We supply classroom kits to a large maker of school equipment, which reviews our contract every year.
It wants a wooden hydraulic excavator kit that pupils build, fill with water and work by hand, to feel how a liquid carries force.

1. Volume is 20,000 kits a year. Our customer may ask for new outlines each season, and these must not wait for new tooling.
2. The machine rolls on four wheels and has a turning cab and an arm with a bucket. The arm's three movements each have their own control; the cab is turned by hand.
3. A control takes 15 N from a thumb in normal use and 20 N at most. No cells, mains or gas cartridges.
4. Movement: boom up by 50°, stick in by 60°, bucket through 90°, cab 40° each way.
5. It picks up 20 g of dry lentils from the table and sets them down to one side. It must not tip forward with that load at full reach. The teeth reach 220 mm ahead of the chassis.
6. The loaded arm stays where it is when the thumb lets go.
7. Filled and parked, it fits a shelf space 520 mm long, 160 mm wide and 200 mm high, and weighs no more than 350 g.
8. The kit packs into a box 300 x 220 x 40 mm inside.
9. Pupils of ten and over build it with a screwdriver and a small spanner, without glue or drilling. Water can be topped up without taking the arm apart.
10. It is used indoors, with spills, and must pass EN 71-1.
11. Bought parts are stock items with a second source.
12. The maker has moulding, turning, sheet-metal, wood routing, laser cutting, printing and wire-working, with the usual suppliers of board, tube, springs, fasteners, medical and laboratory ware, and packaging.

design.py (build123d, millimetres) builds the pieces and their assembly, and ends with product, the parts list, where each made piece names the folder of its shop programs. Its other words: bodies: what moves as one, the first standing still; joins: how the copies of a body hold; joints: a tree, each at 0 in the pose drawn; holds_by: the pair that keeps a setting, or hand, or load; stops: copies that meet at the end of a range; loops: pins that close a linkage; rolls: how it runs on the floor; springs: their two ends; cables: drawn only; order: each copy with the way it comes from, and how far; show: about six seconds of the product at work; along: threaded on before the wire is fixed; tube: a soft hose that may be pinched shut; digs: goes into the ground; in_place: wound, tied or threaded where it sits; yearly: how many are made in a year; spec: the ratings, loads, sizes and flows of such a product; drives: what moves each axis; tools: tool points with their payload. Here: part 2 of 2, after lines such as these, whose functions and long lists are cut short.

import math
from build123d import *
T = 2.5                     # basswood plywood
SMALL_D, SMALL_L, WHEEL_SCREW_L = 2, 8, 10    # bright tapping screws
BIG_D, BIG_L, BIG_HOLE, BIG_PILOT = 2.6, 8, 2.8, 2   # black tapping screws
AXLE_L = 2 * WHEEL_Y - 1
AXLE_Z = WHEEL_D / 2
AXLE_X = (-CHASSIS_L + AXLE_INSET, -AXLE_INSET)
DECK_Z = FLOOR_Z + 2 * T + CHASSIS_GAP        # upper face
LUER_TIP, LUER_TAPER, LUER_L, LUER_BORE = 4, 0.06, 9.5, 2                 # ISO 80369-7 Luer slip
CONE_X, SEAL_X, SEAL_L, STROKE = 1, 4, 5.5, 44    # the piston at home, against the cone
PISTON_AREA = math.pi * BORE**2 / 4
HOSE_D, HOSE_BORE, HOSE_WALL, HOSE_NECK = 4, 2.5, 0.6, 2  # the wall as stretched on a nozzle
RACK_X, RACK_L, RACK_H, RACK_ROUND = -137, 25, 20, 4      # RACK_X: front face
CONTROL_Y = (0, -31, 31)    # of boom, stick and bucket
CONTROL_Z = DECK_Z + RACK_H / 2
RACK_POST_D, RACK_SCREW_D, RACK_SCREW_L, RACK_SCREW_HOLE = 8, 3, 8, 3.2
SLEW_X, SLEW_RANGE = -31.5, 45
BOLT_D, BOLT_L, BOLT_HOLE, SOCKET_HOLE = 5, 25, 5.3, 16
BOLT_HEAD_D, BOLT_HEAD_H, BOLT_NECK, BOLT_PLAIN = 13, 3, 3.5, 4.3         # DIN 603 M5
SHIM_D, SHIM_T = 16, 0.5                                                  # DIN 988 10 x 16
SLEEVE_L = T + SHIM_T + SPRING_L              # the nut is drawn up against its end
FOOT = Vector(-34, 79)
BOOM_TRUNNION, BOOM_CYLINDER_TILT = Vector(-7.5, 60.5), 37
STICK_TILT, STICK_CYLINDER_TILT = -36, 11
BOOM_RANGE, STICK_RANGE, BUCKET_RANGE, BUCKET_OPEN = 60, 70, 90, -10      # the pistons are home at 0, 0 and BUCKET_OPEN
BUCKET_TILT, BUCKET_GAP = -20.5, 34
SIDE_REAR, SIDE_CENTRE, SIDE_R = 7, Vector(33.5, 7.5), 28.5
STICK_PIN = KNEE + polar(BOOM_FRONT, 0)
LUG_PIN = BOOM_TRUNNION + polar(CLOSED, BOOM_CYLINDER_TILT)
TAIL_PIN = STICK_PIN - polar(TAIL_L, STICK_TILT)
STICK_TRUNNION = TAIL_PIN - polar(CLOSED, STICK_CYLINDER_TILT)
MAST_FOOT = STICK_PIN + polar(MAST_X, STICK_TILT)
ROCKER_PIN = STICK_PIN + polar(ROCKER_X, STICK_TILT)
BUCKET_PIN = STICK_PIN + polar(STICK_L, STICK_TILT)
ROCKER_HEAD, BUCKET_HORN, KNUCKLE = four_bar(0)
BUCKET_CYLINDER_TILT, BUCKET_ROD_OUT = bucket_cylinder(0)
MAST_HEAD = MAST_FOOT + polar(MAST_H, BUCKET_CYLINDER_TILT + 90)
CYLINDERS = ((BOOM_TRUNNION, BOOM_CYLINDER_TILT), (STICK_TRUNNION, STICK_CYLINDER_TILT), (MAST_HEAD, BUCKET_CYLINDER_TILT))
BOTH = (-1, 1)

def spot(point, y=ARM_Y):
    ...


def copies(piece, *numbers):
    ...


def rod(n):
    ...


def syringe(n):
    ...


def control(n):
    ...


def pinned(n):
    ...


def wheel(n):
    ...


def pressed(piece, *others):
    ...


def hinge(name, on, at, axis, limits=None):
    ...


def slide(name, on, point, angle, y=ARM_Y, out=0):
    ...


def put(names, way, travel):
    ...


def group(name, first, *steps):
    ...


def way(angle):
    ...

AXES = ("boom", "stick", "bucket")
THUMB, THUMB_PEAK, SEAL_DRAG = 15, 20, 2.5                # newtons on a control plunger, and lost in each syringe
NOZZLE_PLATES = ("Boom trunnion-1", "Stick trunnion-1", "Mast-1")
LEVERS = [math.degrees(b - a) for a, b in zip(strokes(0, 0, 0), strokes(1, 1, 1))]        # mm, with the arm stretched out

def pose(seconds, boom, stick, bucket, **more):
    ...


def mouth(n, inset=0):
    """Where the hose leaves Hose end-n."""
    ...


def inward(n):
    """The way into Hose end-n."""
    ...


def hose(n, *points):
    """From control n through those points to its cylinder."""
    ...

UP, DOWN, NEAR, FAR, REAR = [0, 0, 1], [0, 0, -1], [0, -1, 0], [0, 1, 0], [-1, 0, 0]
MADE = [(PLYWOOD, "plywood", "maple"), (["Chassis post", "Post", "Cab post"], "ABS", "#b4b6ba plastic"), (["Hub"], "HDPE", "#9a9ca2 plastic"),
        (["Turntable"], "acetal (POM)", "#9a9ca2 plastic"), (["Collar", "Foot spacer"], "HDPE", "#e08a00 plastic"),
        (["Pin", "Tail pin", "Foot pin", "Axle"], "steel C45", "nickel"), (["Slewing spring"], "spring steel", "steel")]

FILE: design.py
SYRINGE = "syringe 5 ml, Luer slip"
# A cylinder is the same stock syringe; the eye is drilled through its plunger in a jig as the kit is packed
CYLINDER = f"{SYRINGE}, as a hydraulic cylinder"
BUCKET_PANELS = ["Bucket back-1", *copies("Bucket shell", 1, 2), "Bucket lip-1"]
SLEW_STACK = ["Shim-1", "Slewing spring-1", "Large washer-1", "Lock nut-1"]
FOOT_PIVOT = ["Foot pin-1", *copies("Foot spacer", 1, 2)]
CAB_WALLS = ["Cab cheek-1", "Cab middle wall-1", "Cab outer wall-1"]

product = {
    "name": "Wooden hydraulic excavator kit",
    "yearly": 20000,
    "pieces": {
        **{name: {"folder": name.lower().replace(" ", "_"), "material": material, "finish": finish} for names, material, finish in MADE for name in names},
        "Bright screw": {"bought": f"TAPPING {SMALL_D}x{SMALL_L}", "finish": "nickel"},
        "Wheel screw": {"bought": f"TAPPING {SMALL_D}x{WHEEL_SCREW_L}", "finish": "nickel"},
        "Slewing bolt": {"bought": "carriage bolt M5 x 25, DIN 603, class 4.6, zinc plated", "material": "mild steel", "finish": "zinc steel", "grams": 5,
                         "threads": [{"male": True, "d": BOLT_D, "pitch": 0.8, "from": [0, 0, -BOLT_PLAIN], "to": [0, 0, -BOLT_L]}]},
        "Large washer": {"bought": "large or penny washer ISO7093 M5, 15 x 1, zinc steel", "material": "mild steel", "finish": "zinc steel", "grams": 1.2},
        "Shim": {"bought": "shim ring 10 x 16 x 0.5, steel, DIN 988", "material": "mild steel", "finish": "steel", "grams": 0.5},
        "Lock nut": {"bought": f"ISO7040 M{BOLT_D}"},
        "Black screw": {"bought": f"TAPPING {BIG_D}x{BIG_L}", "finish": "blackened steel"},
        # The rack's posts are steel: they stand furthest behind the front axle, and help the filled kit to keep its rear wheels down
        "Rack post": {"bought": "round standoff M3 x 20, threaded through, outside 8, steel, zinc plated", "material": "mild steel",
                      "finish": "zinc steel", "grams": 7,
                      "threads": [{"male": False, "d": RACK_SCREW_D, "pitch": 0.5, "from": [0, 0, 0], "to": [0, 0, RACK_H]}]},
        "Rack screw": {"bought": f"ISO7045 M{RACK_SCREW_D}x{RACK_SCREW_L}", "finish": "blackened steel"},
        "Elbow": {"bought": "Luer slip elbow, female to male, PP", "material": "PP", "finish": "clear", "grams": 0.3},
        "Barrel": {"bought": CYLINDER, "material": "PP", "finish": "clear", "grams": 2.2},
        "Plunger": {"bought": CYLINDER, "material": "PP", "finish": "#f0f0f0 plastic", "grams": 1.8},
        "Piston seal": {"bought": CYLINDER, "material": "rubber", "finish": "black rubber", "grams": 0.6},
        "Control barrel": {"bought": SYRINGE, "material": "PP", "finish": "clear", "grams": 2.2},
        "Control plunger": {"bought": SYRINGE, "material": "PP", "finish": "#f0f0f0 plastic", "grams": 1.8},
        "Control seal": {"bought": SYRINGE, "material": "rubber", "finish": "black rubber", "grams": 0.6},
        # Each hose is one length; its stretched ends are listed as pieces and the rest under cables
        "Hose end": {"bought": f"clear soft PVC hose {HOSE_D} x {HOSE_BORE}", "material": "PVC", "finish": "clear", "tube": HOSE_D, "grams": 0.1},
        "Cable tie": {"bought": "cable tie 1.8 x 100, nylon, 80 N", "material": "PA6", "finish": "#e6e6e6 plastic", "grams": 0.1},
    },
    # Pins turn freely in all their holes; each is listed with the link that carries it
    "bodies": {
        "chassis": ["Chassis floor-1", "Deck-1"],
        "rear wheels": ["Axle-1", *copies("Collar", 11, 12), *wheel(1), *wheel(2)],
        "front wheels": ["Axle-2", *copies("Collar", 13, 14), *wheel(3), *wheel(4)],
        "slew": ["Cab floor-1", *CAB_WALLS, "Cab back-1", "Cab roof-1", "Cab post-1", *copies("Black screw", 13, 14), "Turntable-1",
                 "Slewing bolt-1", *SLEW_STACK, *copies("Bright screw", 7, 8)],
        "boom": [*copies("Boom side", 1, 2), *copies("Post", 1, 2), *copies("Black screw", 9, 10, 11, 12), *pinned(1), *pinned(2), *FOOT_PIVOT],
        "stick": [*copies("Stick side", 1, 2), "Stick web-1", *copies("Bright screw", 1, 2), *pinned(4), *pinned(5)],
        "bucket": [*copies("Bucket side", 1, 2), *copies("Bucket ear", 1, 2), *BUCKET_PANELS, *copies("Bright screw", 3, 4, 5, 6, 9, 10), *pinned(3)],
        "right rocker": ["Rocker-1"],
        "left rocker": ["Rocker-2"],
        "coupler": ["Coupler-1"],
        "boom barrel": ["Boom trunnion-1", "Barrel-1", "Elbow-1", "Hose end-1"],
        "stick barrel": ["Stick trunnion-1", "Barrel-2", "Hose end-2"],
        "bucket barrel": ["Mast-1", "Barrel-3", "Hose end-3"],
        "boom rod": rod(1),
        "stick rod": rod(2),
        "bucket rod": [*rod(3), "Cable tie-1"],
        **{f"{axis} control": control(n)[1:] for n, axis in enumerate(AXES, 1)},
    },
    # Chassis sides, outer wall and rack top also sit tight in open notches, which aren't listed
    # A nozzle's taper wedges in its plate: the cone takes the push, and the hose end or elbow behind the plate backs it up on the pull
    "joins": [
        *[j for plate in ("Chassis floor-1", "Deck-1") for j in pressed(plate, *copies("Chassis rib", 1, 2))],
        *[j for plate in ("Deck-1", "Rack top-1") for j in pressed(plate, *copies("Rack rib", 1, 2))],
        *pressed("Rack wall-1", "Deck-1"),
        *pressed("Cab middle wall-1", "Cab floor-1", "Cab roof-1"),
        *pressed("Cab back-1", *CAB_WALLS[1:]),
        *pressed("Stick web-1", *copies("Stick side", 1, 2)),
        *[j for side in copies("Bucket side", 1, 2) for j in pressed(side, *BUCKET_PANELS)],
        *pressed("Bucket back-1", *copies("Bucket ear", 1, 2)),
        *[j for n in range(1, 6) for j in pressed(*pinned(n))],
        *pressed(*FOOT_PIVOT),
        *pressed("Axle-1", *copies("Hub", 1, 2), *copies("Collar", 11, 12)),
        *pressed("Axle-2", *copies("Hub", 3, 4), *copies("Collar", 13, 14)),
        *[[f"Barrel-{n}", plate, "press"] for n, plate in enumerate(NOZZLE_PLATES, 1)],
        *pressed("Elbow-1", "Barrel-1", "Hose end-1"),
        *[[f"Barrel-{n}", f"Hose end-{n}", "press"] for n in (2, 3)],
        *[[f"Control barrel-{n}", f"Hose end-{n + 3}", "press"] for n in (1, 2, 3)],
        ["Cable tie-1", "Plunger-3", "linked"],
    ],
    "joints": [
        hinge("rear wheels", "chassis", [AXLE_X[0], 0, AXLE_Z], FAR),
        hinge("front wheels", "chassis", [AXLE_X[1], 0, AXLE_Z], FAR),
        {**hinge("slew", "chassis", [SLEW_X, 0, DECK_Z], UP, [-SLEW_RANGE, SLEW_RANGE]), "holds_by": ["Turntable-1", "Deck-1"]},
        hinge("boom", "slew", spot(FOOT), NEAR, [0, BOOM_RANGE]),
        hinge("stick", "boom", spot(STICK_PIN), FAR, [0, STICK_RANGE]),
        hinge("bucket", "stick", spot(BUCKET_PIN), FAR, [BUCKET_OPEN, BUCKET_RANGE]),
        hinge("right rocker", "stick", spot(ROCKER_PIN), FAR),
        hinge("left rocker", "stick", spot(ROCKER_PIN), FAR),
        hinge("coupler", "right rocker", spot(ROCKER_HEAD), FAR),
        hinge("boom barrel", "slew", spot(BOOM_TRUNNION), NEAR),
        hinge("stick barrel", "boom", spot(STICK_TRUNNION), NEAR),
        hinge("bucket barrel", "stick", spot(MAST_FOOT), NEAR),
        slide("boom rod", "boom barrel", BOOM_TRUNNION, BOOM_CYLINDER_TILT),
        slide("stick rod", "stick barrel", STICK_TRUNNION, STICK_CYLINDER_TILT),
        slide("bucket rod", "bucket barrel", MAST_HEAD, BUCKET_CYLINDER_TILT, out=BUCKET_ROD_OUT),
        *[slide(f"{axis} control", "chassis", Vector(RACK_X, CONTROL_Z), 180, y) for axis, y in zip(AXES, CONTROL_Y)],
    ],
    "loops": [
        {"between": ["boom rod", "boom"], "at": spot(LUG_PIN), "axis": FAR},
        {"between": ["stick rod", "stick"], "at": spot(TAIL_PIN), "axis": FAR},
        {"between": ["left rocker", "coupler"], "at": spot(ROCKER_HEAD), "axis": FAR},
        {"between": ["coupler", "bucket"], "at": spot(BUCKET_HORN), "axis": FAR},
        # The coupler's end bar rocks between the thumb disc, which pushes it, and the tight tie, which pulls it
        {"between": ["bucket rod", "coupler"], "at": spot(KNUCKLE), "axis": FAR},
    ],
    "springs": [{"copy": "Slewing spring-1", "from": ["slew", [SLEW_X, 0, DECK_Z - T - SHIM_T]], "to": ["slew", [SLEW_X, 0, DECK_Z - SLEEVE_L]]}],
    "stops": [
        *[{"joint": "slew", "at": s * SLEW_RANGE, "between": ["Turntable-1", "Deck-1"]} for s in BOTH],
        *[{"joint": f"{axis} control", "at": at, "between": [f"Control {piece}-{n}", f"Control barrel-{n}"]}
          for n, axis in enumerate(AXES, 1) for at, piece in ((0, "plunger"), (STROKE, "seal"))],
    ],
    # Torques are a thumb's push, less the seals' drag, on the levers of the stretched arm; the bucket's lever halves as it curls, and
    # a cylinder pulls by suction, with 9 N at most. Only the seals' drag holds a pose when the thumb lets go
    "drives": [{"joint": axis, "by": [f"Barrel-{n}", f"Plunger-{n}"], "rated": round((THUMB - 2 * SEAL_DRAG) * lever / 1000, 2),
                "peak": round((THUMB_PEAK - 2 * SEAL_DRAG) * lever / 1000, 2), "speed": speed}
               for n, (axis, lever, speed) in enumerate(zip(AXES, LEVERS, (30, 35, 45)), 1)],
    "tools": [{"on": "Bucket lip-1", "at": spot(BUCKET_PIN + SIDE_CENTRE.rotate(Axis.Z, BUCKET_TILT)), "payload_kg": 0.02}],
    "digs": [*copies("Bucket side", 1, 2), *BUCKET_PANELS],
    "rolls": {"along": [1, 0, 0], "wheels": [["rear wheels", *copies("Wheel disc", 1, 2, 3, 4)], ["front wheels", *copies("Wheel disc", 5, 6, 7, 8)]]},
    # Supply: no electrics. Three closed water circuits, each from a control syringe through one clear PVC hose to its cylinder,
    # at 105 kPa for 15 N of thumb:
    #   middle control -> elbow -> boom cylinder, 3.8 ml; right control -> stick cylinder, 4.9 ml; left control -> bucket cylinder, 3.8 ml
    # The hoses are 98, 160 and 310 long and slide freely; their slack for the full swing lies behind the cab
    "cables": [
        hose(1, ["slew", [-67, -5, 66], [0.2, -0.1, 1]], ["slew", [-61, -11, 77], [1, -1, 0.7]], ["slew", [-50, -19, 78], [1, -0.4, -0.3]]),
        hose(2, ["chassis", [-75, -23, 46], [0.6, 1, 0.3]], ["chassis", [-75, -9, 53], [-0.7, 1, 0.7]], ["chassis", [-80, -3, 63], [-0.1, 0.3, 1]],
             ["slew", [-60, -3, 91], [1, -0.2, 0.65]], ["boom", [-15, -15, 113], [1, -0.2, 0.5]]),
        hose(3, ["chassis", [-73, 41, 44], [0.5, 1, 0.1]], ["chassis", [-72, 57, 55], [-0.4, 0.5, 1]], ["chassis", [-83, 51, 74], [-0.3, -1, 0.6]],
             ["slew", [-58, 16, 104], [0.1, -0.1, 1]], ["slew", [-56, 15, 112], [0.3, -0.2, 1]], ["slew", [-45, 8, 133], [0.8, -0.9, 1]],
             ["boom", [53, -8, 151], [1, -0.7, 0.3]], ["stick", [78, -19, 154], [1, -0.2, -0.1]]),
    ],
    "order": [
        {"put": ["Chassis floor-1"]},
        put(copies("Chassis rib", 1, 2), UP, 10),
        put(copies("Chassis post", 1, 2, 3, 4), UP, 10),
        put(copies("Black screw", 2, 4, 6, 8), DOWN, 12),
        group("cab floor", "Cab floor-1", put("Cab post-1", UP, 10), put("Black screw-14", DOWN, 12)),
        group("deck", "Deck-1", put(copies("Rack post", 1, 2), UP, 10), put(copies("Rack screw", 2, 4), DOWN, 12),
              put("Turntable-1", UP, 15), put("@cab floor", UP, 15), put("Slewing bolt-1", UP, 30), *[put(piece, DOWN, 20) for piece in SLEW_STACK]),
        put("@deck", UP, 20),
        put(copies("Black screw", 1, 3, 5, 7), UP, 12),
        put("Chassis side-1", NEAR, 10),
        put("Chassis side-2", FAR, 10),
        put(copies("Axle", 1, 2), NEAR, AXLE_L),
        put(copies("Collar", 11, 13), NEAR, 15),
        put(copies("Collar", 12, 14), FAR, 15),
        *[step for n, side in enumerate((NEAR, FAR, NEAR, FAR), 1) for step in (
            group(f"wheel {n}", wheel(n)[0], put(wheel(n)[1], side, 10), put(wheel(n)[2], side, 10), put(wheel(n)[3:], side, 12)),
            put(f"@wheel {n}", side, 10))],
        # Each hose goes on its cylinder on the bench, and is primed by working the plunger with the free end under water
        group("boom cylinder", "Boom trunnion-1", put(syringe(1), way(BOOM_CYLINDER_TILT), 15),
              put("Elbow-1", way(BOOM_CYLINDER_TILT + 180), 10), put("Hose end-1", [-v for v in inward(1)], 10)),
        *[group(f"{AXES[n - 1]} cylinder", NOZZLE_PLATES[n - 1], put(syringe(n), way(tilt), 15), put(f"Hose end-{n}", way(tilt + 180), 10))
          for n, (_, tilt) in enumerate(CYLINDERS[1:], 2)],
        group("boom", "Boom side-2", put(copies("Post", 1, 2), NEAR, 10), put(copies("Black screw", 10, 12), FAR, 12),
              put("@stick cylinder", NEAR, 30), put("Boom side-1", NEAR, 10), put(copies("Black screw", 9, 11), NEAR, 12),
              put("@boom cylinder", DOWN, 30), put(["Foot pin-1", "Pin-1"], NEAR, 40),
              put(["Foot spacer-1", "Collar-1"], NEAR, 10), put(["Foot spacer-2", "Collar-2"], FAR, 10)),
        group("cab", "Cab middle wall-1", put("Cab back-1", FAR, 10), put("Cab outer wall-1", FAR, 10), put("Bright screw-7", NEAR, 12),
              put("Bright screw-8", FAR, 12), put("@boom", NEAR, 10), put("Cab cheek-1", NEAR, 10)),
        put("@cab", UP, 55),
        put("Cab roof-1", UP, 10),
        put("Black screw-13", UP, 12),
        group("stick", "Stick side-2", put("Stick web-1", NEAR, 10), put("Bright screw-2", FAR, 12), put("@bucket cylinder", NEAR, 25),
              put("Stick side-1", NEAR, 10), put("Bright screw-1", NEAR, 12)),
        put("@stick", way(STICK_CYLINDER_TILT), 60),
        put(["Pin-2", "Tail pin-1"], NEAR, 40),
        put(copies("Collar", 3, 9), NEAR, 12),
        put(copies("Collar", 4, 10), FAR, 12),
        group("ears", "Bucket ear-2", put("Coupler-1", NEAR, 10), put("Bucket ear-1", NEAR, 10), put("Bucket back-1", way(BUCKET_TILT), 10),
              put(copies("Bright screw", 9, 10), way(BUCKET_TILT), 12)),
        group("bucket", "Bucket side-2", put("@ears", NEAR, 10), *[put(panel, NEAR, 40) for panel in BUCKET_PANELS[1:]],
              put(copies("Bright screw", 4, 6), FAR, 12), put("Bucket side-1", NEAR, 10), put(copies("Bright screw", 3, 5), NEAR, 12)),
        put("@bucket", way(BUCKET_TILT), 50),
        put("Rocker-1", NEAR, 15),
        put("Rocker-2", FAR, 15),
        put(copies("Pin", 3, 4), NEAR, 40),
        put(copies("Collar", 5, 7), NEAR, 12),
        put(copies("Collar", 6, 8), FAR, 12),
        {"put": ["Cable tie-1"], "in_place": "tied"},
        # Each control is filled to its charge only. A circuit is refilled at the control's nozzle, which stands free on the deck
        group("controls", "Rack rear wall-1", *[put(control(n), REAR, 70) for n in (1, 2, 3)], put("Rack wall-1", way(0), 50)),
        put("@controls", UP, 30),
        put(copies("Rack rib", 1, 2), UP, 30),
        put("Rack top-1", UP, 10),
        put(copies("Rack screw", 1, 3), UP, 12),
        put(copies("Hose end", 4, 5, 6), way(0), 8),
    ],
    "show": [
        pose(0.7, 0, 0, 0),                   # the controls take in their charge
        pose(0.8, 14, 20, 0, roll=40),        # drive up and lift the arm
        pose(1.0, 18, 55, 25),                # drag the teeth in
        pose(0.8, 18, 65, 90),                # curl the bucket
        pose(1.2, 45, 70, 90, slew=40),       # lift and swing, mouth up
        pose(1.0, 55, 25, 0),                 # tip out
        pose(1.0, 0, 0, 0, slew=0, roll=0),
    ],
    "spec": {
        "grams": 235,
        "flows": [{"of": "water", "bar": round(10 * THUMB_PEAK / PISTON_AREA, 1), "bore": LUER_BORE, "in": mouth(n + 3, 0.5), "out": mouth(n, 0.5)}
                  for n in (1, 2, 3)],
    },
}
